**Background**

A small maker of municipal machines builds to order, one machine at a time, for disinfection contractors and town services. Their crews now walk the streets with knapsack sprayers and stand in their own mist. They need a radio-controlled, rubber-tracked robot that carries a tank, a fog cannon and a reel with a hand-spraying hose.

**Goals**

- Carry 170 L of liquid.
- Mist at 4.5 L/min or more, for at least 25 minutes on one fill.
- Throw the mist 12 m in still air.
- Sweep the cannon 90 degrees each side of upright, at 30 degrees a second.
- Give the operator 25 m of hose.
- Drive at 2.5 to 4 km/h, and turn on the spot on dry asphalt with a full tank.
- Work a day away from the mains, and spray one full tank without exhaust fumes, for halls and underpasses.

**Constraints**

- 50 machines a year, at a works cost of about EUR 11,000 each.
- At most 2.2 m long, 1.0 m wide with the cannon upright, and 2.4 m high at any cannon angle. Dry mass at most 450 kg, for a light trailer.
- Mean ground pressure at most 25 kPa, for verges. Ground clearance at least 75 mm.
- Rain, its own mist, and water-based disinfectants, dilute chlorine among them.
- Fan openings to ISO 13857. One stop button kills every drive and leaves the machine held.
- Nozzles have G1/4 threads; the tank drains through G1/2.
- A customer's workshop must be able to replace bearings, belts and drives from trade stock.
- The maker has saws, lathes, mills, a press brake, laser and punching machines, welding bays and a coating line. Nearby firms cast, forge, mould, spin, bend tube, cut gears, machine plastics and assemble electronics.

## Design

**What the road asks of the tracks**

I expect 400 kg dry, so 570 kg with a full tank. Each belt is 180 mm wide and lies on the road for 859 mm, from the foremost roller to the idler. That gives 5,590 N / 0.309 m² = 18 kPa.

Turning on the spot is the hardest case. With the tracks 580 mm apart, each must pull friction x weight x 859 / (4 x 580). That is 1,450 N at a friction of 0.7 and 2,070 N at 1.0.

**Where the weight goes**

The tank fills the rear half of a low deck, the generator stands at the front, and the battery lies between them. Tank and generator then lie on opposite sides of the tracks' middle. The reel stands on a bumper behind.

The cannon hangs above the tank. Its inlet end sweeps a radius of 440 mm and the filler cap reaches 810 mm above the road, so a swing axis above 1,250 mm clears it at every angle. I put it at 1,336 mm. The nozzles then reach 2.12 m at the worst angle.

**One swing axis, not two**

A turntable with a tilting yoke could aim anywhere, but needs a slewing ring and two drives. The brief only asks for a sweep from one verge over the top to the other. One fore-and-aft axis in two pillow blocks does that, and the cost aim settles it.

The barrel's axis crosses the swing axis, so the fan's thrust asks no swing torque. The cannon's weight asks about 4 N m, an estimate to be tested. A 50 W motor gives 0.16 N m x 600 x 0.45 = 43 N m at 30 degrees a second, which leaves the rest for wind and jolts. The worm locks itself, so no brake is needed. The gearbox rides on the front trunnion and a rubber-bushed arm holds it, so it follows the welded trunnion's run-out. Rubber buffers stop an overrun 4 degrees past level.

**Air for twelve metres**

A 2.2 kW motor carries the fan directly; a belt drive would add bearings in the mist. The cone narrows the duct from 466 to 340 mm, which speeds the air up 1.9 times. Twelve nozzles stand on a ring outside the mouth.

The cone's length also serves safety. The mouth lies about 900 mm from the blades, beyond the 850 mm reach of an arm. But ISO 13857 lets that distance count only for openings up to 120 mm, and a shoulder would fit into a bare mouth of 340 mm. So a grille, laser-cut from 5 mm aluminium, is welded on the collar across the mouth, and each of its nine openings fits into a 110 mm square. Its bars cover 8% of the mouth and slow the air somewhat, so the throw has to be tested with it on. The inlet has a wire guard with 9.5 mm gaps.

The six blades are glass-filled nylon on an aluminium hub. A blade of about 66 g at 2,800 rpm pulls 0.066 x 0.15 x 293² = 850 N, or 8 MPa across the root at a screw hole. The hole's notch, the air's bending and creep come on top, and have to be worked out before release.

**Driving the sprockets**

Each side has a 1.5 kW motor on a 30:1 gearbox: 4.8 x 30 x 0.9 = 129 N m, or 1,500 N at the belt. The peak is 220 N m, or 2,550 N. At 100 rpm, nine teeth of 60 mm pitch give 3.2 km/h.

A sprocket hung straight from the gearbox would stand 110 mm out from its face. I put a 6205 bearing 32.5 mm from the sprocket's middle, which cuts the bending moment to 2,550 N x 32.5 mm = 83 N m, or 54 MPa in the 25 mm shaft. At peak torque the 21 mm core under the keyway sees 121 MPa in shear. The shaft is 42CrMo4; its fatigue at the keyway, with bending and torsion together, is still to be worked out. The gearbox alone locates it endwise.

**Rollers and belt tension**

Rollers and idlers run on sealed 6204 bearings, which any workshop can buy. Driving forward, the tight strand passes round the rear idler and can load it with 2 x 2,550 = 5,100 N. Its axle then sees 2,550 N x 12 mm = 31 N m, or 42 MPa beside the tapped hole. Each wheel floats 0.6 mm endwise, so no bolt loads its balls.

A jack screw above the beam tensions the belt over 36 mm of travel. A recoil spring would yield to a stone caught in the belt, but adds a guided slide on each side. I leave it out for cost.

**Two frames that part**

One large weldment would trap the tank. So the chassis and the upper frame are separate weldments, joined by four M12 bolts, with shims to take up a nominal 3 mm gap on each side.

The rear portal is the longer one. If a jolt of 5 g acts on a 43 kg cannon, each pillow bolt there brings 527 N, 312 mm from the bar's end. That is 165 N m, or 81 MPa at the bolt holes of the 40 x 40 x 2 tube, without counting sleeves or stays.

**Liquid and what it touches**

The pump gives 8 L/min at up to 20 bar. The ring takes 12 x 0.42 = 5.0 L/min, and the rest is there for the reel or returns to the tank.

The tank is folded and welded from 2 mm stainless 304. A moulded plastic tank would stand chlorine better, but needs a large mould for 50 pieces a year. The suction port leaves 19 mm of liquid, about 8 L, so 162 L last 32 minutes.

**Power without the mains**

Fan and pump draw 62 A, or 3.0 kW at 48 V. The 3.5 kW generator covers them and leaves about 0.5 kW for driving and controls; the battery covers the turns. With the engine off, the full 139 A for 32 minutes takes 74 Ah of the battery's 80 Ah.

The motor drivers sit in a filtered box under the control cabinet, with a membrane plate between the two. Fan cable and ring hose cross to the cannon in slack loops, clipped at both ends.

**Making fifty a year**

Frames are sawn tube with laser-cut plate, welded in jigs and powder coated. Sleeves carry the main bolts' clamping force through the tubes. Boxes are folded from 1.5 mm sheet. Rollers, hubs and sockets are turned from bar, and the collar is spun. None of these needs a casting pattern.

The blades are the exception. Their twist and camber are awkward to fold, and 300 a year plus spares share one small two-plate mould.

**Assembly and service**

Battery runners and generator go on first, while the generator's nuts are open from below. Then come drives, wheels, belts, bumper and tank. The upper frame comes down with cabinets, pump and valves on it, and the battery slides in from the right. The cannon is built on a bench, with its impeller balanced, and lowered onto the portals. Reel, lance and hoses come last.

For service, the battery slides out after two bolts and both plugs, and the belts come off sideways with the fork's bolts loosened, the jack slack and the idler's axle unbolted.

**Check against the brief**

- Tank of 170 L: met, but only brim-full: 660 x 641 x 404 mm less the baffle is 170 L.
- Mist: met, at 5.0 L/min for 32 minutes.
- Throw of 12 m: to be tested.
- Sweep: met, 90 degrees each side at 30 degrees a second.
- Hose of 25 m: met, about 28 m on the reel.
- Speed: met, 3.2 km/h.
- Turning when full: to be tested. At a friction of 0.7 it takes nearly the whole rating, and at 1.0 it needs the short-time peak. Rolling drag adds to both and has to be worked out.
- A day off the mains: to be tested, once fuel use and the average driving load are worked out.
- One tank without fumes: not shown yet. 74 of 80 Ah suits a new battery, with little in hand, but leaves out the controls and cold; a discharge run must settle it.
- Size: met, 1.93 m long, under 0.85 m wide and 2.12 m high.
- Dry mass: 400 kg estimated, to be weighed.
- Ground: met, 18 kPa, and 88 mm under the motor plates.
- Fan openings: to be measured at the inlet, where the 9.5 mm gaps lie about 80 mm from the blades, just the distance that the standard asks. If they lie closer, the guard must move out. Met at the mouth, where the grille's openings of at most 110 mm lie about 900 mm from the blades and the standard asks for 850 mm.
- Stop button: it cuts the drives and drops the brakes; their hold, and the worm's under jolts, is to be tested.
- Rain and mist: the driver box's sealing and cooling are to be tested.
- Disinfectants: chlorine can pit 304, so the tank must be rinsed daily; to be tested. If it still pits, all wetted 304 needs a better grade or plastic.
- Threads: met.
- Trade stock: met for bearings; a stocked type of belt and drive has still to be named. Blades come from the maker.
- Works cost: not costed; a priced parts list must be set against the EUR 11,000. The single swing axis, the unsprung idler and the sheet-and-tube construction serve it.

Weak spots still open: there is no recoil spring, so a stone's load on belt, idler axle and jack screw has to be worked out, and a spring added if they can't bear it. The 220 N m track peak stands a tenth above the gearbox's 200 N m rating, so the drivers' current limit must be lowered to hold it at 200 N m. A turn at a friction of 1.0 takes 178 N m.

design.py (build123d, millimetres) builds the pieces and their assembly, and ends with product, the parts list, where each made piece names the folder of its shop programs. Its other words: bodies: what moves as one, the first standing still; joins: how the copies of a body hold; joints: a tree, each at 0 in the pose drawn; couples: gears, screws, belts and cables; rolls: how it runs on the floor; cables: drawn only; order: each copy with the way it comes from, and how far; show: about six seconds of the product at work; along: threaded on before the wire is fixed; carries: the load of its use; yearly: how many are made in a year; spec: the ratings, loads, sizes and flows of such a product; drives: what moves each axis; tools: tool points with their payload. Part 1 of 5:

FILE: design.py
"""Tracked mist sprayer robot: a rubber-tracked carrier with a tank, a hose reel and a fog cannon that swings from side to side.

x is across the machine, y runs from the reel (rear) to the generator (front), z is up from the road.
"""

import functools
import math

from build123d import *


LEFT, RIGHT, REAR, FRONT, DOWN, UP = (-1, 0, 0), (1, 0, 0), (0, -1, 0), (0, 1, 0), (0, 0, -1), (0, 0, 1)
SIDES = (-1, 1)
LOW = (Align.CENTER, Align.CENTER, Align.MIN)

# ---- Standards
G14, G12 = 13.157, 20.955  # ISO 228 pipe threads G1/4 and G1/2
THREADS = {4: (0.7, 3.3), 5: (0.8, 4.2), 6: (1, 5), 8: (1.25, 6.8), 10: (1.5, 8.5), 12: (1.75, 10.2), G14: (1.337, 11.8), G12: (1.814, 19.1)}  # pitch, tap drill
CLEAR = {4: 4.5, 5: 5.5, 6: 6.6, 8: 9, 10: 11, 12: 13}  # ISO 273 clearance holes
HEXAGON = {4: (7, 2.8, 3.2, 5), 6: (10, 4, 5.2, 7), 8: (13, 5.3, 6.8, 9.2), 10: (16, 6.4, 8.4, 11.4), 12: (18, 7.5, 10.8, 14.4)}  # across flats, head, nut, lock nut
PILOT, CLINCH_HOLE = 3.3, 8.7  # for 4.2 tapping screws and M6 clinch nuts
WASHER = {6: (6.4, 12, 1.6), 8: (8.4, 16, 1.6), 12: (13, 24, 2.5)}  # ISO 7089: bore, outside, thickness
RIVET_NUT_D, RIVET_NUT_L, RIVET_NUT_HEAD = 11, 15, 1.5  # M8 blind rivet nut
TAIL_D, TAIL_BORE, SUCTION_D, SUCTION_BORE = 8, 5.5, 13, 10  # tails for spray hose 8 x 13 and suction hose 13 x 19
SLEEVE_D = {8: 16, 12: 20}  # welded into a tube where a bolt of this size passes, and dressed flush, to bear the bolt's preload
VENT = 5  # lets a closed tube breathe while it is welded
LEAD_IN = 1  # on bores, spigots and shaft ends
PRESS, SLIP = 0.01, 0.03  # interference of a bearing seat; play that comes off a shaft in an H7 bore
WHEEL_BEARING = (20, 28.6, 47, 14)  # 6204-2RS: bore, inner ring, outside, width
SHAFT_BEARING = (25, 33.6, 52, 15)  # 6205-2RS
KEY_W, KEY_H, KEY_SUNK, KEY_TOP = 8, 7, 4, 3.3  # DIN 6885 key 8 x 7
KEY_L, FAN_KEY_L = 45, 40

# ---- Belts and wheels
TRACK_X = 290
BELT_W, LINKS, BELT_PITCH = 180, 42, 60
CARCASS, LUG_H, CORD_DEPTH = 14, 14, 6
HORN_H, HORN_W, HORN_GAP, WINDOW_L = 18, 14, 20, 32  # guide horns and sprocket windows of the steel inserts
SPROCKET_Y, SPROCKET_Z, SPROCKET_R, TEETH = 478, 170, 80, 9
TOOTH_ROOT, TOOTH_TIP = 24, 12
IDLER_Y, IDLER_R = -459, 107  # here the belt's cords are taut; it is set to 600 N a strand, at which its upper run sags 10 mm
IDLER_Z = IDLER_R + CARCASS + LUG_H
ROLLER_R, ROLLER_L, WAIST_R, WAIST_L = 42, 100, 21, 52
ROLLER_Z = ROLLER_R + CARCASS + LUG_H
ROLLER_YS = (400, *(235 - 250 * k for k in range(3)))
DISC_T, DISC_BORE, DISC_PCD, DISC_SCREWS = 15, 60, 78, 4  # sprocket and idler sit on like flanges
HUB_FLANGE_D, HUB_FLANGE_T = 96, 10
AXLE_D, AXLE_BORE, AXLE_TAP, SHAFT_TAP = 24, 25, 20, 23  # the inner rings stand still, and slide on their axle
SPACER_D, SPACER_ROOM, SPACER_PLAY, END_FLOAT = 27, 5, 0.2, 0.6  # each wheel floats between shoulders and spacers, so that no bolt loads its balls
SPACER_L, AXLE_JOURNAL = SPACER_ROOM - END_FLOAT / 2, SPACER_ROOM + WHEEL_BEARING[3] + END_FLOAT / 2
RELIEF_D, RELIEF_L = 40, 2  # keeps a bearing's shoulder off its inner ring

# ---- Track beams and idler forks
BEAM_T, BEAM_LOW, BEAM_TOP, BEAM_REAR = 4, 50, 145, -415
BEAM_INSIDE = ROLLER_L + 2 * SPACER_ROOM  # at the rollers, the flanges' open edges spring the few tenths by which folding scatters
BEAM_NOSE = ((425, BEAM_LOW), (455, 74), (455, 104), (420, 133), (375, 133), (375, BEAM_TOP))
FORK_T, FORK_FRONT, FORK_CHIN, FORK_LOW, FORK_TOP, FORK_EYE = 8, -305, 34, 76, 136, 22
FORK_BACK, FORK_BACK_T, FORK_BACK_LOW, TONGUE_W = -326, 15, 94, 40  # the back's tongue stands up through the web, for the jack screw
FORK_GAP = 1  # each side, between fork and beam
FORK_INSIDE = BEAM_INSIDE - 2 * (FORK_GAP + FORK_T)
IDLER_HUB_L = FORK_INSIDE - 2 * SPACER_ROOM
CLAMP_ATS, TAKE_UP = ((-385, 92), (-317, 120)), 36  # the slots lie one behind the other, so that their edges keep the fork level
JACK_Z, JACK_L, JACK_OVER, BULKHEAD_W, BULKHEAD_T = 190, 130, 17, 50, 12  # the jack screw lies above the beam, open to a spanner from the side

# ---- Gear motors, catalogue sizes 63 (helical-hypoid) and 50 (worm)
TRACK_GEAR = dict(centres=63, half=72, top=102, width=106, hollow=112, spigot=80, pcd=95, neck=95, motor_d=102, motor_l=265)
SWING_GEAR = dict(centres=50, half=60, top=84, width=86, hollow=92, spigot=70, pcd=85, neck=72, motor_d=62, motor_l=100)
TRACK_RATIO, SWING_RATIO = 30, 600
GEAR_BORE, GEAR_SLEEVE, WORM_R, GEAR_FEET = 25, 40, 12, (80, 70)
PLATE_X, PLATE_T, PLATE_LOW = 180, 10, 88  # the plate that carries a track's gear motor
TIE_YS, TIE_Z, TIE_T = (335, 450), 94, 6  # joins that plate to the beam's nose, against the twist of the belt's pull
GEAR_X = PLATE_X - TRACK_GEAR["width"] / 2
HOLLOW_START, COLLAR_START = GEAR_X - TRACK_GEAR["hollow"] / 2, GEAR_X + TRACK_GEAR["hollow"] / 2
COLLAR_D, BEARING_X, HUB_END, END_GAP = 32, 250, 320, 2
SHAFT_START, SHAFT_END = HOLLOW_START + END_GAP, HUB_END - END_GAP  # the end washers bear on the hubs
HUB_START = BEARING_X + SHAFT_BEARING[3]
HUB_NOSE_D, HUB_FACE_D, HUB_PILOT_L, HUB_BODY_D = 40, 33, 17, 50  # the nose is chamfered down to the bearing's inner ring
DRIVE_KEY_XS = (GEAR_X, 292)
CARRIER_D, CARRIER_FLANGE_D, CARRIER_FLANGE_T, CARRIER_SPIGOT, CARRIER_LIP = 66, 115, 8, 2.5, 4
LIP_ROOM = 1  # the gearbox alone locates the shaft: the carrier's lip stays clear of the bearing, however thick the plate is rolled
WASHER_D, WASHER_T = 40, 5

# ---- Chassis
TUBE, WALL, SMALL_TUBE = 40, 2, 30
AXLE_TUBE = (60, 30, 3)
AXLE_TUBE_YS = (-270, 300)
BULKHEAD_Y = AXLE_TUBE_YS[0] + AXLE_TUBE[0] / 2
RISER_X = 165
DECK_HALF, DECK_LOW, DECK_T, DECK_REAR, DECK_FRONT = 342, 316, 2, -620, 690
DECK_TOP = DECK_LOW + TUBE + DECK_T
DECK_RAIL_X, DECK_MID = DECK_HALF - TUBE / 2, DECK_LOW + TUBE / 2
DECK_BAR_YS = (-590, -430, -20)
BEARER_YS, BEARER_WALL = (*AXLE_TUBE_YS, 540), 3  # the bars by which the deck stands on risers and motor plates
AXLE_TUBE_TOP = BEAM_TOP + AXLE_TUBE[1]
BUMPER_X, BUMPER_START, BUMPER_KNEE, BUMPER_ANGLE, BUMPER_BEND = 180, -410, -689, 40, 90  # its legs and bolts lie between the belts
BUMPER_TIP = BUMPER_KNEE - BUMPER_X / math.tan(math.radians(BUMPER_ANGLE))
BUMPER_BOLTS = [(s * BUMPER_X, y) for s in SIDES for y in DECK_BAR_YS[:2]]

# ---- Upper frame
POST_GAP, POST_SEAT_T, POST_DRAIN = 3, 6, 10  # the posts come down clear of the deck, on seats that are welded under its rails
WIDE_SLEEVE = (16, 24)  # bore and outside in the posts, with room for what two weldments scatter
FRAME_HALF = DECK_HALF + POST_GAP
RAIL_X, RAIL_LOW, RAIL_REAR, RAIL_FRONT = FRAME_HALF + TUBE / 2, 786, -845, 400
RAIL_TOP, RAIL_MID = RAIL_LOW + TUBE, RAIL_LOW + TUBE / 2
POST_W, POST_YS = 60, (-475, 70)
BRACE_FOOT, BRACE_ANGLE = 530, 40
BRACE_L = (RAIL_LOW - BRACE_FOOT) / math.sin(math.radians(BRACE_ANGLE))
PORTAL_TOP, REAR_PORTAL_Y, FRONT_PORTAL_Y, FRONT_PORTAL_X = 1300, RAIL_REAR + TUBE / 2, -155, 185
PORTAL_MID = PORTAL_TOP - TUBE / 2
STAY_TOP_X, STAY_ANGLE = 108, 55
STAY_L = (FRAME_HALF - STAY_TOP_X) / math.cos(math.radians(STAY_ANGLE))
STAY_FOOT = PORTAL_TOP - TUBE - STAY_L * math.sin(math.radians(STAY_ANGLE))
CROSS_BAR_YS = (FRONT_PORTAL_Y, RAIL_FRONT - TUBE / 2 - 5)
SHELF_T, SHELF_HALF, SHELF_REAR, SHELF_FRONT, SHELF_NOTCH = 3, 378, -168, 388, (424, 84)
SHELF_TOP = RAIL_TOP + SHELF_T
GUSSET_T, GUSSET_L, HOLSTER_D, HOLSTER_L, HOLSTER_OUT = 6, 52, 40, 60, 60
HOLSTER_BORE, FLARE_D, FLARE_L = 26, 38, 14  # both mouths are funnels
LANCE_ANGLE, LANCE_SPLAY, LANCE_L, GRIP_D, GRIP_L = 62, 14, 430, 29, 95  # its nozzle leans to the rear, clear of the hand on the crank
LANCE_AT = (-RAIL_X, RAIL_REAR - HOLSTER_OUT, 870)
LANCE_WAY = tuple(Vector(0, 0, 1).rotate(Axis.X, -LANCE_SPLAY).rotate(Axis.Y, LANCE_ANGLE - 90))
CLIP_W, CLIP_T, CLIP_TAB, STAY_CLIP_Z, POST_CLIP_Z = 14, 2, 8, 100, 270  # P-clips at the ends of the cannon's slack loops

# ---- Tank
TANK_HALF, TANK_REAR, TANK_FRONT, TANK_TOP, TANK_T, TANK_BEND = 332, -640, 5, 776, 2, 15
TANK_LITRES = 170
TANK_SEAM, BAFFLE_Y, BAFFLE_H = -45, -400, 360
SKID_X, SKID_W, SKID_T, SKID_OVER = 120, 30, 10, 18
TANK_LOW = DECK_TOP + SKID_T
TANK_BOLTS = [(s * SKID_X, y) for s in SIDES for y in (DECK_BAR_YS[0], DECK_BAR_YS[-1])]
SOCKET_D, SOCKET_L, SOCKET_SPIGOT = 32, 14, 27
DRAIN_AT, SIGHT_ATS = (25, 392), ((-292, 440), (-292, 735))
SUCTION_AT, RETURN_AT, FLOAT_AT = (140, 395), (-40, 720), (-190, 420)
FRONT_PORTS = (*SIGHT_ATS, RETURN_AT, SUCTION_AT, FLOAT_AT)
PORT_Y, ELBOW_OUT, ELBOW_TAIL = TANK_FRONT + SOCKET_L, 20, 36
NECK_AT, NECK_D, NECK_BORE, NECK_H, NECK_THREAD, NECK_PITCH = (-220, -300), 90, 80, 28, 16, 2
NECK_SPIGOT, NECK_FOOT, NECK_RELIEF = NECK_BORE + 4, 6, NECK_D - 3
STRIP_Z, STRIP_H, STRIP_T = 652, 30, 10

# ---- Battery and generator
BATTERY_Y, BATTERY_LEFT, BATTERY_RIGHT, BATTERY_W, BATTERY_H = 230, -332, 280, 194, 400  # it slides out to the right, between post and generator
BATTERY_BASE_T, BATTERY_EDGE, BATTERY_BOLT_PITCH = 3, 10, 120  # the edges of its base run in grooves, which keep it level when it is half out
RUNNER_L, RUNNER_W, RUNNER_H, RUNNER_FLOOR, RUNNER_BACK, RUNNER_LIP, RUNNER_PLAY = 670, 38, 14, 5, 17, 9, 1
RUNNER_OUT, RUNNER_SCREW_XS = BATTERY_W / 2 + BATTERY_EDGE + RUNNER_PLAY + RUNNER_BACK, (-270, 0, 270)
RUNNER_SCREWS = [(x, BATTERY_Y + s * (RUNNER_OUT - RUNNER_BACK / 2)) for s in SIDES for x in RUNNER_SCREW_XS]
RUNNER_SLEEVE = (CLEAR[6], 10, RUNNER_H)  # steel, to bear the screw's preload
BATTERY_LOW = DECK_TOP + RUNNER_FLOOR
BATTERY_BOLT_YS = [BATTERY_Y + s * BATTERY_BOLT_PITCH / 2 for s in SIDES]
PLUG_X, PLUG_SIZE, PLUG_POLES = 308, (56, 80, 56), 26  # both plugs sit on its right end, in the open
MAIN_PLUG_Z, BATTERY_GRIP_Z, CHARGE_PLUG_Z, CHARGE_Z = 703, 625, 545, 430
GENERATOR_Y, GENERATOR_SIZE, GENERATOR_FOOT, GENERATOR_POST, GENERATOR_SOCKET = 578, (746, 460, 392), 22, 32, 10
GENERATOR_STUDS = [(s * DECK_RAIL_X, GENERATOR_Y + k * 90) for s in SIDES for k in SIDES]

# ---- Cannon; heights are along the barrel, from the trunnions
CANNON_Y, LEAN = (REAR_PORTAL_Y + FRONT_PORTAL_Y) / 2, 25
PILLOW_H, PILLOW_L, PILLOW_W, PILLOW_FOOT, PILLOW_BOLTS = 36.5, 140, 38, 16, 105  # UCP205
INSERT_IN, INSERT_OUT = 14.3, 19.8  # the UC205's inner ring, each way from the block's middle
CANNON_Z = PORTAL_TOP + PILLOW_H
SHELL_R, SHELL_T, SHELL_LOW, SHELL_TOP = 235, 2, -356, 91
DUCT_R = SHELL_R - SHELL_T
FLANGE_R, FLANGE_T, FLANGE_BOLT_R, FLANGE_BOLTS = 260, 6, 249, 12
INLET_R, INLET_T, INLET_SCREW_R, INLET_SCREWS = 248, 4, 242, 8
GUARD_R, GUARD_RINGS, GUARD_WIRE, GUARD_GAP, SPOKE_D = 226, 17, 2, 9.5, 3  # ISO 13857 keeps gaps under 10 at 80 from the blades
CONE_T, CONE_L, CONE_FLANGE_T, MOUTH_R = 2, 566, 5, 170  # the mouth lies 900 from the blades, beyond an arm's 850 in ISO 13857
GRILLE_T, GRILLE_RIM, GRILLE_BAR, GRILLE_BAR_AT = 5, 12, 6, 57  # that distance counts only for openings up to 120; these are 110 at most
COLLAR_LINE, COLLAR_BEND = ((MOUTH_R, 0), (220, 0), (223, 46)), 6
CONE_FOOT = SHELL_TOP + FLANGE_T + CONE_FLANGE_T
COLLAR_FLOOR = CONE_FOOT + CONE_L + CONE_T
HANDLE_D, HANDLE_BEND, HANDLE_LEG, HANDLE_END, HANDLE_THREAD, HANDLE_Y = 10, 24, 60, 25, 39, 248  # U-bolts through both flanges, to lift the cannon by
HANDLE_HOLES = [(s * HANDLE_BEND, k * HANDLE_Y) for k in SIDES for s in SIDES]
RING_R, RING_TUBE, RING_CORNER, RING_POST_D, RING_POST_L, RING_POST_TAP, RING_PORT, FEED_HOLE = 196, 20, 3, 12, 25, 12, 10, 22
RING_Z = COLLAR_FLOOR + RING_POST_L + RING_TUBE / 2
NOZZLES, RING_POST_ANGLES, FEED_ANGLE, BOSS_D, BOSS_L = 12, (60, 180, 300), 112.5, 18, 14
PAD_SIZE, PAD_T = 110, 4
PAD_WRAP = math.degrees(PAD_SIZE / (SHELL_R + PAD_T / 2))
TRUNNION_D, TRUNNION_SPIGOT, TRUNNION_LAND, TRUNNION_SHOULDER = 40, 34, 6, FRONT_PORTAL_Y - CANNON_Y - INSERT_IN
REAR_SHOULDER = TRUNNION_SHOULDER - 2  # the rear bearing is set by its screw, wherever welding has left the portal
TRUNNION_HOLE, INSERT_END = TRUNNION_SPIGOT + 1, FRONT_PORTAL_Y - CANNON_Y + INSERT_OUT
STOP_ARM_AT, STOP_ARM_T, STOP_ARM_HUB, STOP_R, FINGER_W, FINGER_L = 300, 6, 60, 103, 26, 48  # its finger meets a buffer 4 degrees past level
BUFFER_D, BUFFER_H, BUFFER_STUD = 25, 15, 12
SWING_GEAR_Y, SWING_PLATE_T, SWING_GAP = -66, 8, 4  # the gearbox rides on the trunnion, clear of the plate under it
TORQUE_ARM_L, TORQUE_ARM_T, TORQUE_BUSH, LUG_W, LUG_T = 100, 4, (28, 14), 30, 10  # a rubber bush lets it follow the welded trunnion's run-out
LUG_Y = SWING_GEAR_Y - (SWING_GEAR["width"] + TORQUE_ARM_T + TORQUE_BUSH[1]) / 2
SWING_HUB_START, SWING_HUB_END = (SWING_GEAR_Y - CANNON_Y + s * SWING_GEAR["hollow"] / 2 for s in SIDES)
CIRCLIP, CIRCLIP_GROOVE = (23.9, 31, 1.2), 1.3  # DIN 471 for a shaft of 25
REAR_TRUNNION_END, FRONT_TRUNNION_END, MAGNET, MAGNET_SEAT = INSERT_END + 2, SWING_HUB_END + 4, (15.9, 6), 16
SWING_SPACER_L = SWING_HUB_START - INSERT_END - 0.5  # leaves the circlip room for what the lengths scatter
SWING_PLATE_TOP = CANNON_Z - SWING_GEAR["half"] - SWING_GAP
HOOD_X, HOOD_W, HOOD_REAR, HOOD_FRONT, HOOD_LOW, HOOD_TOP = 30, 192, -131, 12, 1262, 1525
HOOD_SCREW_YS, HOOD_WAY, HOOD_WAY_HOLE = (-105, -45), (100, -12), 22
FAN_CABLE_ANGLE, FAN_CABLE_Z = 259, -190
SHELL_CLIP_AT, STRUT_CLIP_AT = (FEED_ANGLE + 4, -20), (130, -110)  # angle or radius, and height, of the clips for hose and cable

# ---- Fan
SLEEVE_R, SLEEVE_L, MOUNT_Z, MOUNT_T, STRUT_T, STRUT_TOP, STRUTS = 100, 120, -215, 6, 3, 30, 4
MOUNT_RIM, MOUNT_SPOKE = 6, 26  # between the spokes the fan blows along the motor's ribs, and rain runs out
FAN_MOTOR_D, FAN_MOTOR_L, FAN_SPIGOT, FAN_PCD, FAN_SHAFT = 150, 200, 95, 115, 24  # IEC 90 B14 face; its shaft is 50 long, with an M8 centre hole
FAN_Z, FAN_HUB_LOW, FAN_HUB_TOP, FAN_BOSS_D, FAN_DISC_R, FAN_DISC_T = -258, -9, 43, 50, 78, 14  # heights in the impeller are from its blades' middle
BLADES, TIP_GAP, ROOT_START, ROOT_END, ROOT_W, ROOT_T = 6, 3.5, 36, 80, 36, 4
BLADE_ROWS = ((115, 70, 34), (170, 84, 26), (232, 88, 21))  # radius, chord, pitch angle
BLADE_T, BLADE_EDGE, CAMBER = 4.5, 2.4, 0.06
BLADE_SCREWS, LIMITER_SUNK = (47, 68), 4  # radii; the steel sleeve round each screw reaches into the hub, and so dowels its blade
LIMITER = (6.6, 9, ROOT_T + LIMITER_SUNK)
TRIM_R = 68  # tapped holes between the blades, for the screws by which the impeller is balanced to G6.3 of ISO 21940

# ---- Hose reel
REEL_Y, REEL_Z = round(BUMPER_TIP + BUMPER_BEND * (1 / math.sin(math.radians(BUMPER_ANGLE)) - 1)), 750
CRADLE_HALF, CRADLE_LOW, CRADLE_KNEE, CRADLE_W, CRADLE_T, CRADLE_BEND = 118, 505, 45, 50, 6, 8
RIM_R, RIM_D, CHEEK_T, REEL_HALF, CHEEK_BOSS_D, CHEEK_BOSS_T = 178, 14, 2, 98, 120, 3
DRUM_R, DRUM_T, HOSE_D, HOSE_HALF, HOSE_TURNS = 100, 1.5, 13, 84, (10, 13, 13)  # turns in each layer
REEL_TURN = 8
REEL_AXLE_D, REEL_JOURNAL, REEL_SHOULDER, REEL_LEFT, REEL_RIGHT, REEL_BORE_END = 25, 20, 108, 144, 126, 60
JOURNAL_PLAY, FLAT_X, FLAT_W, FLAT_R = 0.2, -134, 12, 8.5  # the crank's set screw bears on the flat
OUTLET_D, OUTLET_BORE, OUTLET_SPIGOT, OUTLET_X, OUTLET_SEAT, OUTLET_R = 18, 8, 12, 70, 8, 76  # a riser on the axle, with a G1/4 port under the drum's window
BANJO_D, BANJO_H, BANJO_TAIL = 22, 16, 44  # crimped on the hose at the bench, and screwed on through the window
OUTLET_WINDOW, OUTLET_WINDOW_AT, ANCHOR_ANGLE = (64, 30), 111, 165  # degrees and width; beyond it a clip takes the hose's pull
SWIVEL_L, SWIVEL_PORT_Z, SWIVEL_NECK, SWIVEL_TAIL = 35, 23, 14, 62
SWIVEL_GAP, SWIVEL_STAY_T, SWIVEL_STAY_DROP = 13, 2, 34  # the gap leaves the swivel's hexagon open to a spanner
BUSH_D, BUSH_FLANGE_D, BUSH_FLANGE_T, BUSH_PLAY = 28, 60, 5, 0.2
BUSH_SCREWS = ((-15, -19), (15, -19))
BUSH_FACE = CRADLE_HALF + BUSH_FLANGE_T
DRAG_GAP, CRANK_HUB_D, CRANK_HUB_L, CRANK_R, CRANK_T, CRANK_ANGLE = 0.6, 36, 22, 115, 8, -72
CRANK_HUB_X = BUSH_FACE + DRAG_GAP
REEL_VALVE_X, REEL_VALVE_L, REEL_VALVE_UP, REEL_VALVE_OUT = 232, 90, 8, 17
REEL_VALVE_SCREWS = ((-18, -10), (18, -10))

# ---- Pump and manifold
PUMP_AXIS, PUMP_HEAD_X, PUMP_HEAD_L, PUMP_INLET_Y, PUMP_FOOT, PUMP_TAP = 75, 110, 96, 46, 6, 14
PUMP_AT = (SUCTION_AT[0] - PUMP_HEAD_X, -72)
PUMP_BOLTS = [(PUMP_AT[0] + s * 175, PUMP_AT[1] + k * 35) for s in SIDES for k in SIDES]
MANIFOLD_AT, MANIFOLD_SIZE, MANIFOLD_PITCH = (120, 200), (235, 40, 40), 65  # each valve swings clear of the next as it is screwed in
MANIFOLD_PORTS = [(k - 1.5) * MANIFOLD_PITCH for k in range(4)]  # reel, regulator, ring valve, gauge
GALLERY_Z, PORT_BORE, PIPE_TAP = -8, 8, 12
MANIFOLD_BOLTS = ((-MANIFOLD_PITCH, -13), (MANIFOLD_PITCH, 13))
SHELF_NUTS = [*PUMP_BOLTS, *[(MANIFOLD_AT[0] + x, MANIFOLD_AT[1] + y) for x, y in MANIFOLD_BOLTS]]  # clinched, since no spanner gets under the shelf
TAIL_L = 34
GROMMET_HOLE, GROMMET_BORE = 28, 20
SHELF_WAYS = ((SUCTION_AT[0], PORT_Y + ELBOW_OUT), (RETURN_AT[0], PORT_Y + ELBOW_OUT), (20, 80))  # suction, return and reel hoses
DECK_WAYS = ((-GEAR_X, 60), (GEAR_X, 60), SHELF_WAYS[2])  # motor cables and reel hose

# ---- Cabinet; u runs to the rear, v up and w from the back wall to the door
SHEET, CORNER_GAP = 1.5, 0.3
CABINET_X, CABINET_Y = -220, 108
BASE_SIZE, CABINET_SIZE = (550, 200, 154), (584, 322, 170)
BASE_Z, CABINET_Z = SHELF_TOP + BASE_SIZE[1] / 2, SHELF_TOP + BASE_SIZE[1] + CABINET_SIZE[1] / 2
DOOR_LAP, DOOR_LIP, GASKET_T, GASKET_W, GASKET_SQUEEZE = 6, 16, 6, 12, 2
DOOR_W = CABINET_SIZE[2] + GASKET_T - GASKET_SQUEEZE + SHEET
HINGE_VS, HINGE_SCREW_V, HINGE_DOOR_U, HINGE_WALL_W = (-90, 95), 9, 272, 134
HINGE_L, HINGE_T, KNUCKLE_R, DOOR_OPENS = 36, 3, 4, 120
HINGE_PIN = (CABINET_SIZE[0] / 2 + DOOR_LAP + 5, DOOR_W - DOOR_LIP - 1.5)  # u, w: beside the edge of the door's lip, which so swings clear of the wall
LOCK_AT, LATCH_DEPTH, LATCH_SPINDLE, LATCH_SQUARE = (-240, 5), 19, 12, 8
CAM_SIZE, KEEPER_SIZE = (45, 19, 4), (20, 60, 3)  # reach, width and thickness
LAMP_ATS, METER_AT, METER_CUT = [(-160 + 110 * k, 128) for k in range(3)], (160, 112), (92, 45)
KEY_AT, STOP_AT, RESET_AT = ((u, 85) for u, _ in LAMP_ATS)
DOOR_HOLES = (*LAMP_ATS, KEY_AT, STOP_AT, RESET_AT, LOCK_AT)
PANEL_HOLE, BEACON_AT = 22.5, (98, 85)
LOUVRE_PANEL, LOUVRE_W, LOUVRE, LOUVRE_PITCH, LOUVRES = (112, 160), 72, (80, 12, 6), 20, 6
LOUVRE_SCREWS = [(s * (LOUVRE_PANEL[0] / 2 - 8), k * (LOUVRE_PANEL[1] / 2 - 7)) for s in SIDES for k in SIDES]
FILTER_SIZE = (92, 128, 6)  # a mat behind each louvre panel
COVER_FRAME_W, COVER_FRAME_T, COVER_SEAL_T, COVER_SQUEEZE, COVER_LIP = 20, 3, 3, 1, 22
COVER_SCREWS = [(131 * k, s * 88) for s in SIDES for k in range(-2, 3)]
COVER_W = BASE_SIZE[2] + COVER_SEAL_T - COVER_SQUEEZE + SHEET
COOLER_SIZE, COOLER_T, COOLER_PITCH, STUD_L = 120, 25, 105, 35  # a 120 mm fan behind the front louvres
BASE_SCREWS = [(u, w) for u in (-215, 215) for w in (35, 105)]
BASE_DRAIN_AT, BASE_DRAIN = (40, 20), 6
FLOOR_GLANDS = {"plus": (25, -8, 28), "minus": (25, -8, 66), "left": (25, 18, 98), "right": (25, 56, 98), "float": (16, 76, 28)}  # thread, u, w
FAN_GLAND = (200, -70)
BACK_GLANDS = {"pump": (-120, -125), "valve": (-165, -125), "engine": (-210, -125), "swing": (190, -110), "sensor": (150, -110)}
WIRE_D, FEED_D, MOTOR_CABLE_D, BATTERY_CABLE_D = 5, 13, 17, 15
GLAND_BORE = {16: 8, 25: MOTOR_CABLE_D}
DUCT_AT, DUCT_HOLE = (15, 100), 72  # a membrane plate between the two boxes
DUCT_WAYS = {  # diameter, u from the plate's middle, and w of each cable that pierces it
    "plus": (BATTERY_CABLE_D, -10, 121), "minus": (BATTERY_CABLE_D, 10, 121), "left": (FEED_D, -22, 102), "right": (FEED_D, 0, 102), "fan": (FEED_D, 22, 102),
    "cooler": (WIRE_D, -20, 86), "left signal": (WIRE_D, -10, 80), "right signal": (WIRE_D, 0, 78), "fan signal": (WIRE_D, 20, 86), "float": (WIRE_D, 10, 80),
}
ANTENNA_AT = (-60, 20)
DRIVER_SIZE, DRIVER_ATS = (150, 84, 55), [(u, 34) for u in (-160, 0, 160)]
FUSE_BOX_SIZE, FUSE_BOX_AT = (170, 70, 45), (25, -50)
FUSE_WAYS = {  # its terminals; "control" and "precharge" are fused off the battery's side of the contactor, and "bus" comes back from its other side
    "plus": (-20, 8), "minus": (0, 8), "main": (-72, -8), "control": (44, 4), "precharge": (-62, 8), "return": (60, 0),
    "bus": (-38, 8), "pump": (-52, -8), "left": (-32, -8), "right": (-10, -8), "fan": (12, -8),
}
CONTACTOR_SIZE, CONTACTOR_AT = (70, 70, 55), (-122, -50)
RELAY_SIZE, RELAY_ATS = (60, 40, 35), {"pump": (-210, -50), "precharge": (-120, 14), "engine": (-200, 14)}
CONVERTER_SIZE, CONVERTER_AT = (110, 80, 40), (-190, 85)
RECEIVER_SIZE, RECEIVER_AT = (70, 50, 25), (-60, 95)
MODULE_SCREW_IN = 12  # the two screws of each module lie this far in from its ends
BOARD_SIZE, BOARD_T, BOARD_AT, STANDOFF_L = (200, 100), 1.6, (160, 55), 8
BOARD_HOLES = [(s * (BOARD_SIZE[0] / 2 - 5), k * (BOARD_SIZE[1] / 2 - 5)) for s in (-1, 0, 1) for k in SIDES]
BOARD_PLUGS = {
    "supply": (-78, 41), "door": (-50, 41), "beacon": (-24, 41), "receiver": (24, 41), "float": (50, 41), "sensor": (74, 41),
    "main": (-80, -41), "precharge": (-67, -41), "pump": (-57, -41), "valve": (-47, -41), "engine": (-37, -41),
    "left": (-19, -41), "right": (19, -41), "fan": (44, -41), "swing": (76, -41),
}


# ==== Places and shared features

def at(x, y, z, up=UP, across=None):
    """A place whose z points along up, and whose x points along across."""
    return Location(Plane((x, y, z), x_dir=across, z_dir=up))


def polar(radius, angle, z=0):
    return radius * math.cos(math.radians(angle)), radius * math.sin(math.radians(angle)), z


def spaced(count, first=0):
    return [first + 360 * k / count for k in range(count)]


def half(*points):
    """A half section of (radius, height) points, to revolve about Z."""
    with BuildSketch(Plane.XZ) as section:
        Polygon(*points, align=None)
    return section.sketch


def steps(start, *lands, bore=0):
    """The half section of a stepped round piece: from start, each land is (diameter, height at which it ends)."""
    starts = [start, *(z for _, z in lands)]
    outside = [point for (d, z1), z0 in zip(lands, starts) for point in ((d / 2, z0), (d / 2, z1))]
    return half((bore / 2, start), *outside, (bore / 2, starts[-1]))


def rims(builder, *circles):
    """The round edges about Z at each (diameter, height)."""
    edges = builder.edges().filter_by(GeomType.CIRCLE)
    return [e for e in edges if any(abs(2 * e.radius - d) < 0.001 and (e.arc_center - Vector(0, 0, z)).length < 0.001 for d, z in circles)]


def strip(points, thickness, radius):
    """The section of bent sheet: points follow its outer face and turn left; radius is inside the bends."""
    with BuildSketch() as section:
        with BuildLine():
            FilletPolyline(*points, radius=radius + thickness)
            offset(amount=thickness, side=Side.LEFT)
        make_face()
    return section.sketch


def spun_wall(line):
    """The section of spun sheet that lies on a mandrel of this (radius, height) line."""
    with BuildSketch(Plane.XZ) as section:
        with BuildLine():
            FilletPolyline(*line, radius=COLLAR_BEND)
            offset(amount=CONE_T, side=Side.RIGHT)
        make_face()
    return section.sketch


def box_section(w, h, wall=WALL, radius=None):
    radius = radius or 2 * wall
    with BuildSketch() as section:
        RectangleRounded(w, h, radius)
        RectangleRounded(w - 2 * wall, h - 2 * wall, radius - wall, mode=Mode.SUBTRACT)
    return section.sketch


def sawn(section, length, start=0, end=0):
    """A length of stock along Z, with its ends mitred across X."""
    with BuildPart() as bar:
        extrude(section.moved(Pos(0, 0, -TUBE)), amount=length + 2 * TUBE, dir=UP)
        for z, angle, keep in ((0, start, Keep.TOP), (length, end, Keep.BOTTOM)):
            split(bisect_by=Plane((0, 0, z), z_dir=(-math.tan(math.radians(angle)), 0, 1)), keep=keep)
    return bar.part


def tapped_hole(d, depth):
    """A blind tapped hole from z = 0 down, drilled three pitches deeper than its thread."""
    pitch, core = THREADS[d]
    deep = depth + 3 * pitch
    with BuildPart() as hole:
        revolve(half((0, 0), (d / 2, 0), (d / 2, -depth), (core / 2, -depth), (core / 2, -deep), (0, -deep - 0.3 * core)), axis=Axis.Z)
    return hole.part


def key_seat(shaft_d, length):
    """A closed keyway along Z, on the +X side of a shaft."""
    with BuildPart() as seat:
        with BuildSketch(Plane.YZ.offset(shaft_d / 2 - KEY_SUNK)):
            SlotOverall(length, KEY_W, rotation=90)
        extrude(amount=KEY_H)
    return seat.part


def keyed_bore(d):
    """A bore with its keyway on the +X side."""
    with BuildSketch() as bore:
        Circle(d / 2)
        Rectangle(d / 2 + KEY_TOP, KEY_W, align=(Align.MIN, Align.CENTER))
    return bore.sketch


def wheel_bore(length):
    """The bore of a roller or idler hub: a seat for a 6204 at each end, and room for the axle between them."""
    seat, end = (WHEEL_BEARING[2] - PRESS) / 2, length / 2
    floor = end - WHEEL_BEARING[3]
    top = [(AXLE_BORE / 2, floor - RELIEF_L), (RELIEF_D / 2, floor - RELIEF_L), (RELIEF_D / 2, floor), (seat, floor), (seat, end - LEAD_IN), (seat + LEAD_IN, end), (0, end)]
    return half(*[(r, -z) for r, z in reversed(top)], *top)


def tray(w, h, depth, bottom=True):
    """A box folded up from one sheet, open toward +Z; its corners nearly close, over a relief at each bend."""
    bend = 2 * SHEET
    low = h / 2 - bend if bottom else h / 2
    with BuildPart() as box:
        across = strip(((-w / 2, depth), (-w / 2, 0), (w / 2, 0), (w / 2, depth)), SHEET, SHEET)
        extrude(Plane.XZ.offset(low) * across, amount=low + h / 2 - bend, dir=FRONT)
        along = strip((*([(-h / 2, depth)] if bottom else []), (-h / 2, 0), (h / 2, 0), (h / 2, depth)), SHEET, SHEET)
        extrude(Plane.YZ.offset(bend - w / 2) * along, amount=w - 2 * bend, dir=RIGHT)
        with BuildSketch(Plane.XY.offset(bend + SHEET)):
            with GridLocations(w - SHEET, 1, 2, 1):
                Rectangle(SHEET, h - 2 * (SHEET + CORNER_GAP))
            with Locations(*[(0, s * (h - SHEET) / 2) for s in (SIDES if bottom else (1,))]):
                Rectangle(w - 2 * (SHEET + CORNER_GAP), SHEET)
        extrude(amount=depth - bend - SHEET)
    return box.part


def module_screws(size, place=(0, 0)):
    return [(place[0] + s * (size[0] / 2 - MODULE_SCREW_IN), place[1]) for s in SIDES]


def clip_eye(d):
    """Where a cable of this diameter lies in its P-clip, whose screw is at the origin; it runs along X."""
    return d / 2 + CLIP_T + CLIP_TAB, d / 2 + CLIP_T


UPPER_MODULES = [(FUSE_BOX_SIZE, FUSE_BOX_AT), (CONTACTOR_SIZE, CONTACTOR_AT), *[(RELAY_SIZE, place) for place in RELAY_ATS.values()],
                 (CONVERTER_SIZE, CONVERTER_AT), (RECEIVER_SIZE, RECEIVER_AT)]
UPPER_SCREWS = [screw for size, place in UPPER_MODULES for screw in module_screws(size, place)]
DRIVER_SCREWS = [screw for place in DRIVER_ATS for screw in module_screws(DRIVER_SIZE, place)]
STANDOFF_ATS = [(BOARD_AT[0] + u, BOARD_AT[1] + v) for u, v in BOARD_HOLES]


# ==== Running gear

BELT_WHEELS = ((SPROCKET_Y, SPROCKET_Z, SPROCKET_R), (IDLER_Y, IDLER_Z, IDLER_R), (ROLLER_YS[0], ROLLER_Z, ROLLER_R))
BELT_LEAVES = [  # the direction, from each wheel's centre, in which the belt leaves it
    math.degrees(math.atan2(b[1] - a[1], b[0] - a[0]) - math.acos((a[2] - b[2]) / math.dist(a[:2], b[:2])))
    for a, b in zip(BELT_WHEELS, BELT_WHEELS[1:] + BELT_WHEELS[:1])
]
SPROCKET_WRAP = (BELT_LEAVES[0] - BELT_LEAVES[-1]) % 360
SPROCKET_TURN = BELT_LEAVES[0] - SPROCKET_WRAP / 2  # one tooth stands in the middle of the wrap


def belt_line(out):
    """The arcs and straights of the belt, so far outside its running face."""
    with BuildLine():
        arcs = [CenterArc((y, z), r + out, BELT_LEAVES[k - 1], (BELT_LEAVES[k] - BELT_LEAVES[k - 1]) % 360).edge() for k, (y, z, r) in enumerate(BELT_WHEELS)]
        return [edge for a, b in zip(arcs, arcs[1:] + arcs[:1]) for edge in (a, Line(a @ 1, b @ 0).edge())]


def belt_links(shift):
    """A place on the cords for each link, x along the belt and z outward; shift is in pitches from the sprocket windows."""
    edges = belt_line(CORD_DEPTH)
    length, places = sum(e.length for e in edges), []
    for link in range(LINKS):
        run = (edges[0].length / 2 + (link + shift) * length / LINKS) % length
        for edge in edges:
            if run <= edge.length:
                way = edge % (run / edge.length)
                places.append(at(*(edge @ (run / edge.length)), up=(way.Y, -way.X, 0), across=way))
                break
            run -= edge.length
    return places


def make_belt():
    inside, outside, crown = (Face(Wire(belt_line(out))) for out in (0, CARCASS, CARCASS + LUG_H))
    with BuildPart() as belt:
        with BuildSketch(*belt_links(0.25)):
            Polygon((-22, 12), (2, 12), (22, BELT_W / 2), (-2, BELT_W / 2), align=None)
        with BuildSketch(*belt_links(0.75)):
            Polygon((2, -12), (-22, -12), (-2, -BELT_W / 2), (22, -BELT_W / 2), align=None)
        extrude(amount=CARCASS + LUG_H)
        extrude(crown, amount=BELT_W / 2, both=True, mode=Mode.INTERSECT)
        extrude(outside, amount=BELT_W / 2, both=True)
        extrude(inside, amount=BELT_W, both=True, mode=Mode.SUBTRACT)
        with BuildSketch(*[link * at(0, s * (HORN_GAP + HORN_W) / 2, 0, REAR, RIGHT) for link in belt_links(0.5) for s in SIDES]):
            Polygon((-6, -CORD_DEPTH - HORN_H), (6, -CORD_DEPTH - HORN_H), (14, 0), (-14, 0), align=None)
        extrude(amount=HORN_W / 2, both=True)
        with Locations(*belt_links(0)):
            Box(WINDOW_L, HORN_GAP - 1, 2 * CARCASS, mode=Mode.SUBTRACT)
    return belt.part


def make_beam():
    side = BEAM_INSIDE / 2 + BEAM_T
    with BuildPart() as beam:
        section = strip(((side, BEAM_LOW), (side, BEAM_TOP), (-side, BEAM_TOP), (-side, BEAM_LOW)), BEAM_T, BEAM_T)
        extrude(Plane.XZ.offset(-BEAM_REAR) * section, amount=SPROCKET_Y - BEAM_REAR, dir=FRONT)
        with BuildSketch(Plane.YZ):
            Polygon((SPROCKET_Y, BEAM_LOW), (SPROCKET_Y, BEAM_TOP), *reversed(BEAM_NOSE), align=None)
            with Locations(*[(y, ROLLER_Z) for y in ROLLER_YS]):
                Circle(CLEAR[10] / 2)
            with Locations(*CLAMP_ATS):
                SlotOverall(TAKE_UP + CLEAR[8], CLEAR[8])
        extrude(amount=side, both=True, mode=Mode.SUBTRACT)
        with BuildSketch(Plane.XY.offset(BEAM_TOP)):
            with Locations((0, BEAM_REAR)):
                RectangleRounded(TONGUE_W + 4, 2 * (FORK_BACK + TAKE_UP / 2 + 3 - BEAM_REAR), 4)  # idler and tongue run through the web
        extrude(amount=-BEAM_T, mode=Mode.SUBTRACT)
    return beam.part


def make_bulkhead():
    """It stands on the beam, against the rear axle tube; its origin lies on the jack screw."""
    with BuildPart() as bulkhead:
        with BuildSketch() as plate:
            with Locations((0, JACK_OVER)):
                Rectangle(BULKHEAD_W, JACK_Z + JACK_OVER - BEAM_TOP, align=(Align.CENTER, Align.MAX))
            fillet(plate.vertices().group_by(Axis.Y)[-1], 12)
        extrude(amount=BULKHEAD_T)
        Hole(12 / 2)
    return bulkhead.part


def make_fork_leg():
    """Drawn as seen from the right: x runs forward and y up."""
    tip = IDLER_Y - FORK_EYE
    with BuildPart() as leg:
        with BuildSketch() as outline:
            Polygon((FORK_FRONT - FORK_CHIN, FORK_LOW), (FORK_FRONT, FORK_LOW + FORK_CHIN), (FORK_FRONT, FORK_TOP), (IDLER_Y + FORK_EYE, FORK_TOP),
                    (IDLER_Y + FORK_EYE, IDLER_Z + FORK_EYE), (tip, IDLER_Z + FORK_EYE), (tip, IDLER_Z - FORK_EYE), (IDLER_Y + FORK_EYE, FORK_LOW), align=None)
            fillet(outline.vertices().group_by(Axis.Y)[-1], 14)
        extrude(amount=FORK_T)
        with Locations((IDLER_Y, IDLER_Z)):
            Hole(CLEAR[10] / 2)
        with Locations(*CLAMP_ATS):
            Hole(8 / 2)
    return leg.part


def make_fork_back():
    with BuildPart() as back:
        with BuildSketch() as outline:
            with Locations((0, FORK_BACK_LOW)):
                Rectangle(FORK_INSIDE, FORK_TOP - FORK_BACK_LOW, align=(Align.CENTER, Align.MIN))
                Rectangle(TONGUE_W, JACK_Z + JACK_OVER - FORK_BACK_LOW, align=(Align.CENTER, Align.MIN))
            fillet(outline.vertices().group_by(Axis.Y)[-1], 12)
            fillet(outline.vertices().group_by(Axis.Y)[1].sort_by(Axis.X)[1:3], 4)
        extrude(amount=FORK_BACK_T)
    return back.part


def make_fork_shim():
    """Picked from 0.5 to 1.5 thick, to fill the gap that folding and welding have left"""
    with BuildPart() as shim:
        with BuildSketch():
            SlotCenterPoint((Vector(CLAMP_ATS[0]) + Vector(CLAMP_ATS[1])) / 2, CLAMP_ATS[1], 22)
        extrude(amount=FORK_GAP)
        with Locations(*CLAMP_ATS):
            Hole(CLEAR[8] / 2)
    return shim.part


def make_roller():
    with BuildPart() as roller:
        revolve(steps(-ROLLER_L / 2, (2 * ROLLER_R, -WAIST_L / 2), (2 * WAIST_R, WAIST_L / 2), (2 * ROLLER_R, ROLLER_L / 2)), axis=Axis.Z)
        chamfer(rims(roller, *[(2 * ROLLER_R, s * ROLLER_L / 2) for s in SIDES]), 2)
        revolve(wheel_bore(ROLLER_L), axis=Axis.Z, mode=Mode.SUBTRACT)
    return roller.part


def wheel_axle(length):
    end, journal = length / 2, WHEEL_BEARING[0] - SLIP
    shoulder = end - AXLE_JOURNAL
    with BuildPart() as axle:
        revolve(steps(-end, (journal, -shoulder), (AXLE_D, shoulder), (journal, end)), axis=Axis.Z)
        chamfer(rims(axle, (journal, -end), (journal, end)), LEAD_IN)
        with Locations(at(0, 0, end), at(0, 0, -end, DOWN)):
            add(tapped_hole(10, AXLE_TAP), mode=Mode.SUBTRACT)
    return axle.part


def make_roller_axle():
    return wheel_axle(BEAM_INSIDE)


def make_idler_axle():
    return wheel_axle(FORK_INSIDE)


def make_spacer():
    bore = WHEEL_BEARING[0] + SPACER_PLAY
    with BuildPart() as spacer:
        revolve(steps(0, (SPACER_D, SPACER_L), bore=bore), axis=Axis.Z)
        chamfer(rims(spacer, (bore, 0), (bore, SPACER_L)), 0.5)
    return spacer.part


def make_idler_hub():
    end, pilot = IDLER_HUB_L / 2, DISC_BORE - 0.1
    with BuildPart() as hub:
        revolve(steps(-end, (pilot, DISC_T / 2), (HUB_FLANGE_D, DISC_T / 2 + HUB_FLANGE_T), (pilot, end)), axis=Axis.Z)
        chamfer(rims(hub, (pilot, -end), (pilot, end)), LEAD_IN)
        revolve(wheel_bore(IDLER_HUB_L), axis=Axis.Z, mode=Mode.SUBTRACT)
        with PolarLocations(DISC_PCD / 2, DISC_SCREWS):
            Hole(8 / 2)
    return hub.part


def make_idler():
    with BuildPart() as idler:
        with BuildSketch():
            Circle(IDLER_R)
            with PolarLocations(72, 2 * DISC_SCREWS, 22.5):
                Circle(19, mode=Mode.SUBTRACT)
        extrude(amount=DISC_T / 2, both=True)
        Hole(DISC_BORE / 2)
        chamfer(rims(idler, (DISC_BORE, DISC_T / 2)), LEAD_IN)
        with PolarLocations(DISC_PCD / 2, DISC_SCREWS):
            Hole(CLEAR[8] / 2)
    return idler.part


def make_sprocket():
    root, tip = math.sqrt(SPROCKET_R**2 - (TOOTH_ROOT / 2) ** 2) - 1, SPROCKET_R + CARCASS
    with BuildPart() as sprocket:
        with BuildSketch() as wheel:
            Circle(SPROCKET_R)
            with PolarLocations(0, TEETH):
                Polygon((root, -TOOTH_ROOT / 2), (tip, -TOOTH_TIP / 2), (tip, TOOTH_TIP / 2), (root, TOOTH_ROOT / 2), align=None)
            fillet(wheel.vertices(), 4)
        extrude(amount=DISC_T / 2, both=True)
        Hole(DISC_BORE / 2)
        chamfer(rims(sprocket, (DISC_BORE, -DISC_T / 2)), LEAD_IN)
        with PolarLocations(DISC_PCD / 2, DISC_SCREWS):
            Hole(CLEAR[8] / 2)
    return sprocket.part


def make_sprocket_hub():
    """Heights are measured from the middle of the sprocket."""
    start, seat, end, pilot = HUB_START - TRACK_X, -DISC_T / 2, HUB_END - TRACK_X, DISC_BORE - 0.1
    with BuildPart() as hub:
        revolve(steps(start, (HUB_NOSE_D, seat - HUB_FLANGE_T), (HUB_FLANGE_D, seat), (pilot, seat + HUB_PILOT_L), (HUB_BODY_D, end), bore=GEAR_BORE), axis=Axis.Z)
        chamfer(rims(hub, (pilot, seat + HUB_PILOT_L), (HUB_BODY_D, end), (GEAR_BORE, start), (GEAR_BORE, end)), LEAD_IN)
        chamfer(rims(hub, (HUB_NOSE_D, start)), (HUB_NOSE_D - HUB_FACE_D) / 2)
        extrude(keyed_bore(GEAR_BORE), amount=end, both=True, mode=Mode.SUBTRACT)
        with PolarLocations(DISC_PCD / 2, DISC_SCREWS):
            Hole(8 / 2)
    return hub.part


def make_drive_shaft():
    """Heights are measured from the middle of the machine."""
    slip = GEAR_BORE - SLIP
    with BuildPart() as shaft:
        revolve(steps(SHAFT_START, (slip, COLLAR_START), (COLLAR_D, BEARING_X), (SHAFT_BEARING[0] + PRESS, HUB_START), (slip, SHAFT_END)), axis=Axis.Z)
        chamfer(rims(shaft, (slip, SHAFT_START), (slip, SHAFT_END)), LEAD_IN)
        with Locations(*[(0, 0, z) for z in DRIVE_KEY_XS]):
            add(key_seat(GEAR_BORE, KEY_L), mode=Mode.SUBTRACT)
        with Locations(at(0, 0, SHAFT_END), at(0, 0, SHAFT_START, DOWN)):
            add(tapped_hole(10, SHAFT_TAP), mode=Mode.SUBTRACT)
    return shaft.part


def make_bearing_carrier():
    """It stands on the motor plate, and holds the bearing close beside the sprocket."""
    spigot, seat = TRACK_GEAR["spigot"], SHAFT_BEARING[2] - PRESS
    floor = HUB_START - PLATE_X - PLATE_T
    with BuildPart() as carrier:
        revolve(steps(-CARRIER_SPIGOT, (spigot, 0), (CARRIER_FLANGE_D, CARRIER_FLANGE_T), (CARRIER_D, floor + CARRIER_LIP)), axis=Axis.Z)
        revolve(steps(-CARRIER_SPIGOT, (seat + 3, floor - SHAFT_BEARING[3] - LEAD_IN), (seat, floor + LIP_ROOM), (seat - 8, floor + CARRIER_LIP)), axis=Axis.Z, mode=Mode.SUBTRACT)
        chamfer(rims(carrier, (spigot, -CARRIER_SPIGOT), (seat, floor - SHAFT_BEARING[3] - LEAD_IN), (CARRIER_D, floor + CARRIER_LIP)), LEAD_IN)
        with PolarLocations(TRACK_GEAR["pcd"] / 2, 4):
            Hole(CLEAR[8] / 2)
    return carrier.part


def shaft_washer(bolt_d):
    with BuildPart() as washer:
        Cylinder(WASHER_D / 2, WASHER_T, align=LOW)
        Hole(CLEAR[bolt_d] / 2)
    return washer.part


def make_end_washer():
    return shaft_washer(10)


def make_fan_washer():
    return shaft_washer(8)


# ==== Chassis

def make_axle_tube():
    with BuildPart() as tube:
        add(sawn(box_section(*AXLE_TUBE), 2 * DECK_HALF))
    return tube.part


def make_riser():
    length = DECK_LOW - AXLE_TUBE_TOP
    with BuildPart() as riser:
        add(sawn(box_section(TUBE, TUBE), length))
        with Locations(at(TUBE / 2, 0, length / 4, RIGHT)):
            Hole(VENT / 2, 2 * WALL)
    return riser.part


def make_motor_plate():
    """Drawn as seen from the right: x runs forward and y up."""
    rear, step, front = AXLE_TUBE_YS[1] - 40, AXLE_TUBE_YS[1] + AXLE_TUBE[0] / 2, BEARER_YS[-1] + 25
    with BuildPart() as plate:
        with BuildSketch() as outline:
            Polygon((rear, AXLE_TUBE_TOP), (step, AXLE_TUBE_TOP), (step, PLATE_LOW), (front, PLATE_LOW), (front, DECK_LOW), (rear, DECK_LOW), align=None)
            fillet(outline.vertices().group_by(Axis.Y)[0].sort_by(Axis.X)[-1], 70)
        extrude(amount=PLATE_T)
        with Locations((SPROCKET_Y, SPROCKET_Z)):
            Hole(TRACK_GEAR["spigot"] / 2 + 0.2)
            with PolarLocations(TRACK_GEAR["pcd"] / 2, 4):
                Hole(CLEAR[8] / 2)
    return plate.part


def make_tie():
    with BuildPart() as tie:
        Box(TRACK_X - BEAM_INSIDE / 2 - BEAM_T - PLATE_X - PLATE_T, TIE_YS[1] - TIE_YS[0], TIE_T, align=Align.MIN)
    return tie.part

def make_deck_rail():
    """The two holes in one wall take the battery's rivet nuts in the right rail, and vent the left one."""
    with BuildPart() as rail:
        add(sawn(box_section(TUBE, TUBE), DECK_FRONT - DECK_REAR))
        with Locations(*[at(0, 0, y - DECK_REAR, RIGHT) for y in POST_YS]):
            Hole(SLEEVE_D[12] / 2)
        with Locations(*[at(0, 0, y - DECK_REAR, FRONT) for x, y in GENERATOR_STUDS if x > 0]):
            Hole(SLEEVE_D[8] / 2)
        with Locations(*[at(TUBE / 2, 0, y - DECK_REAR, RIGHT) for y in BATTERY_BOLT_YS]):
            Hole(RIVET_NUT_D / 2, 2 * WALL)
    return rail.part


def make_post_seat():
    """Its origin lies under the middle of the post."""
    with BuildPart() as seat:
        with BuildSketch():
            with Locations((TUBE / 2, 0)):
                RectangleRounded(2 * TUBE + POST_GAP, POST_W, 4, align=(Align.MAX, Align.CENTER))
        extrude(amount=POST_SEAT_T)
        Hole(POST_DRAIN / 2)
    return seat.part


def make_post_shim():
    """Picked from 1 to 5 thick, to fill the gap between post and deck rail"""
    with BuildPart() as shim:
        with BuildSketch():
            RectangleRounded(POST_W - 8, TUBE, 3)
        extrude(amount=POST_GAP)
        Hole(WIDE_SLEEVE[0] / 2)
    return shim.part


RUNNER_GROOVE = RUNNER_FLOOR + BATTERY_BASE_T + RUNNER_PLAY
RUNNER_SECTION = [(0, 0), (RUNNER_W, 0), (RUNNER_W, RUNNER_FLOOR), (RUNNER_BACK, RUNNER_FLOOR), (RUNNER_BACK, RUNNER_GROOVE),
                  (RUNNER_BACK + RUNNER_LIP, RUNNER_GROOVE), (RUNNER_BACK + RUNNER_LIP, RUNNER_H), (0, RUNNER_H)]


def make_runner():
    """A length of guide profile along Z; x points to the battery and y up."""
    with BuildPart() as runner:
        with BuildSketch():
            Polygon(*RUNNER_SECTION, align=None)
        extrude(amount=RUNNER_L / 2, both=True)
        with Locations(*[at(RUNNER_BACK / 2, RUNNER_H, z, FRONT) for z in RUNNER_SCREW_XS]):
            Hole(RUNNER_SLEEVE[1] / 2 + 0.25)
    return runner.part


def make_deck_bar():
    """All three are drilled in one jig; the holes that take no bolt vent and drain them."""
    middle = DECK_HALF - TUBE
    with BuildPart() as bar:
        add(sawn(box_section(TUBE, TUBE), 2 * middle))
        with Locations(*[at(0, 0, middle + s * x, FRONT) for s in SIDES for x in (SKID_X, BUMPER_X)]):
            Hole(SLEEVE_D[8] / 2)
        with Locations(*[at(-TUBE / 2, z, middle + REEL_VALVE_X + x, LEFT) for x, z in REEL_VALVE_SCREWS]):
            Hole(PILOT / 2, 2 * WALL)
    return bar.part


def make_bearer():
    middle = DECK_HALF - TUBE
    with BuildPart() as bearer:
        add(sawn(box_section(TUBE, TUBE, BEARER_WALL), 2 * middle))
        with Locations(at(TUBE / 2, 0, middle, RIGHT)):
            Hole(VENT / 2, 2 * BEARER_WALL)
    return bearer.part


def make_deck_plate():
    with BuildPart() as plate:
        with BuildSketch():
            with Locations((0, (DECK_REAR + DECK_FRONT) / 2)):
                RectangleRounded(2 * DECK_HALF - 12, DECK_FRONT - DECK_REAR - 12, 5)
        extrude(amount=DECK_T)
        with Locations(*BUMPER_BOLTS, *TANK_BOLTS, *GENERATOR_STUDS):
            Hole(CLEAR[8] / 2)
        with Locations(*RUNNER_SCREWS):
            Hole(CLINCH_HOLE / 2)
        with Locations(*DECK_WAYS):
            Hole(GROMMET_HOLE / 2)
    return plate.part


def make_bumper():
    with BuildPart() as bumper:
        with BuildLine() as path:
            FilletPolyline((-BUMPER_X, BUMPER_START), (-BUMPER_X, BUMPER_KNEE), (0, BUMPER_TIP), (BUMPER_X, BUMPER_KNEE), (BUMPER_X, BUMPER_START), radius=BUMPER_BEND)
        sweep(at(-BUMPER_X, BUMPER_START, 0, REAR, RIGHT) * box_section(SMALL_TUBE, SMALL_TUBE), path=path.wire())
        with Locations(*BUMPER_BOLTS):
            Hole(SLEEVE_D[8] / 2)
    return bumper.part


def crush_sleeve(bore, outside, length):
    with BuildPart() as sleeve:
        Cylinder(outside / 2, length)
        Hole(bore / 2)
    return sleeve.part


def make_deck_sleeve():
    return crush_sleeve(CLEAR[8], SLEEVE_D[8], TUBE)


def make_bumper_sleeve():
    return crush_sleeve(CLEAR[8], SLEEVE_D[8], SMALL_TUBE)


def make_post_sleeve():
    return crush_sleeve(CLEAR[12], SLEEVE_D[12], TUBE)


def make_wide_sleeve():
    return crush_sleeve(*WIDE_SLEEVE, TUBE)


def make_reel_post():
    with BuildPart() as post:
        add(sawn(box_section(SMALL_TUBE, SMALL_TUBE), CRADLE_LOW - DECK_LOW))
        with Locations(at(0, SMALL_TUBE / 2, 25, FRONT)):
            Hole(VENT / 2, 2 * WALL)
    return post.part


def make_cradle():
    """The reel's axis is its origin; the axle drops into open slots, which the bushes then close."""
    low, top = CRADLE_LOW - REEL_Z, CRADLE_W / 2
    with BuildPart() as cradle:
        line = ((-CRADLE_HALF, top), (-CRADLE_HALF, low + CRADLE_KNEE), (CRADLE_KNEE - CRADLE_HALF, low), (CRADLE_HALF - CRADLE_KNEE, low), (CRADLE_HALF, low + CRADLE_KNEE), (CRADLE_HALF, top))
        extrude(Plane.XZ * strip(line, CRADLE_T, CRADLE_BEND), amount=CRADLE_W / 2, both=True)
        fillet(cradle.edges().filter_by(Axis.X).group_by(Axis.Z)[-1], 10)
        with BuildSketch(Plane.YZ):
            Circle(BUSH_D / 2 + 0.15)
            Rectangle(REEL_JOURNAL + 1, top, align=(Align.CENTER, Align.MIN))
            with Locations(*BUSH_SCREWS):
                Circle(4 / 2)
        extrude(amount=CRADLE_HALF, both=True, mode=Mode.SUBTRACT)
    return cradle.part


# ==== Upper frame

def make_top_rail():
    with BuildPart() as rail:
        add(sawn(box_section(TUBE, TUBE), RAIL_FRONT - RAIL_REAR))
    return rail.part


def make_post():
    with BuildPart() as post:
        add(sawn(box_section(TUBE, POST_W), RAIL_LOW - DECK_LOW))
        with Locations(at(0, 0, TUBE / 2, RIGHT)):
            Hole(WIDE_SLEEVE[1] / 2)
        with Locations(at(0, POST_W / 2, RAIL_LOW - DECK_LOW - TUBE, FRONT)):
            Hole(VENT / 2, 2 * WALL)
    return post.part


def vented_tube(size, length, start=0, end=0):
    """A square tube that is welded shut at both ends, with a vent near its foot on the -X side."""
    with BuildPart() as tube:
        add(sawn(box_section(size, size), length, start, end))
        with Locations(at(-size / 2, 0, size, LEFT)):
            Hole(VENT / 2, 2 * WALL)
    return tube.part


def make_brace():
    return vented_tube(TUBE, BRACE_L, BRACE_ANGLE, BRACE_ANGLE - 90)


def make_cross_bar():
    return vented_tube(TUBE, 2 * FRAME_HALF)


def make_portal_post():
    with BuildPart() as post:
        add(sawn(box_section(TUBE, TUBE), PORTAL_MID - RAIL_TOP, end=45))
        with Locations(at(-TUBE / 2, 0, POST_CLIP_Z, LEFT)):
            Hole(PILOT / 2, 2 * WALL)  # for the hose's clip, or a vent
    return post.part


def make_stay():
    with BuildPart() as stay:
        add(vented_tube(SMALL_TUBE, STAY_L, STAY_ANGLE, STAY_ANGLE - 90))
        with Locations(at(0, -SMALL_TUBE / 2, STAY_CLIP_Z, REAR)):
            Hole(PILOT / 2, 2 * WALL)  # for the fan cable's clip
    return stay.part
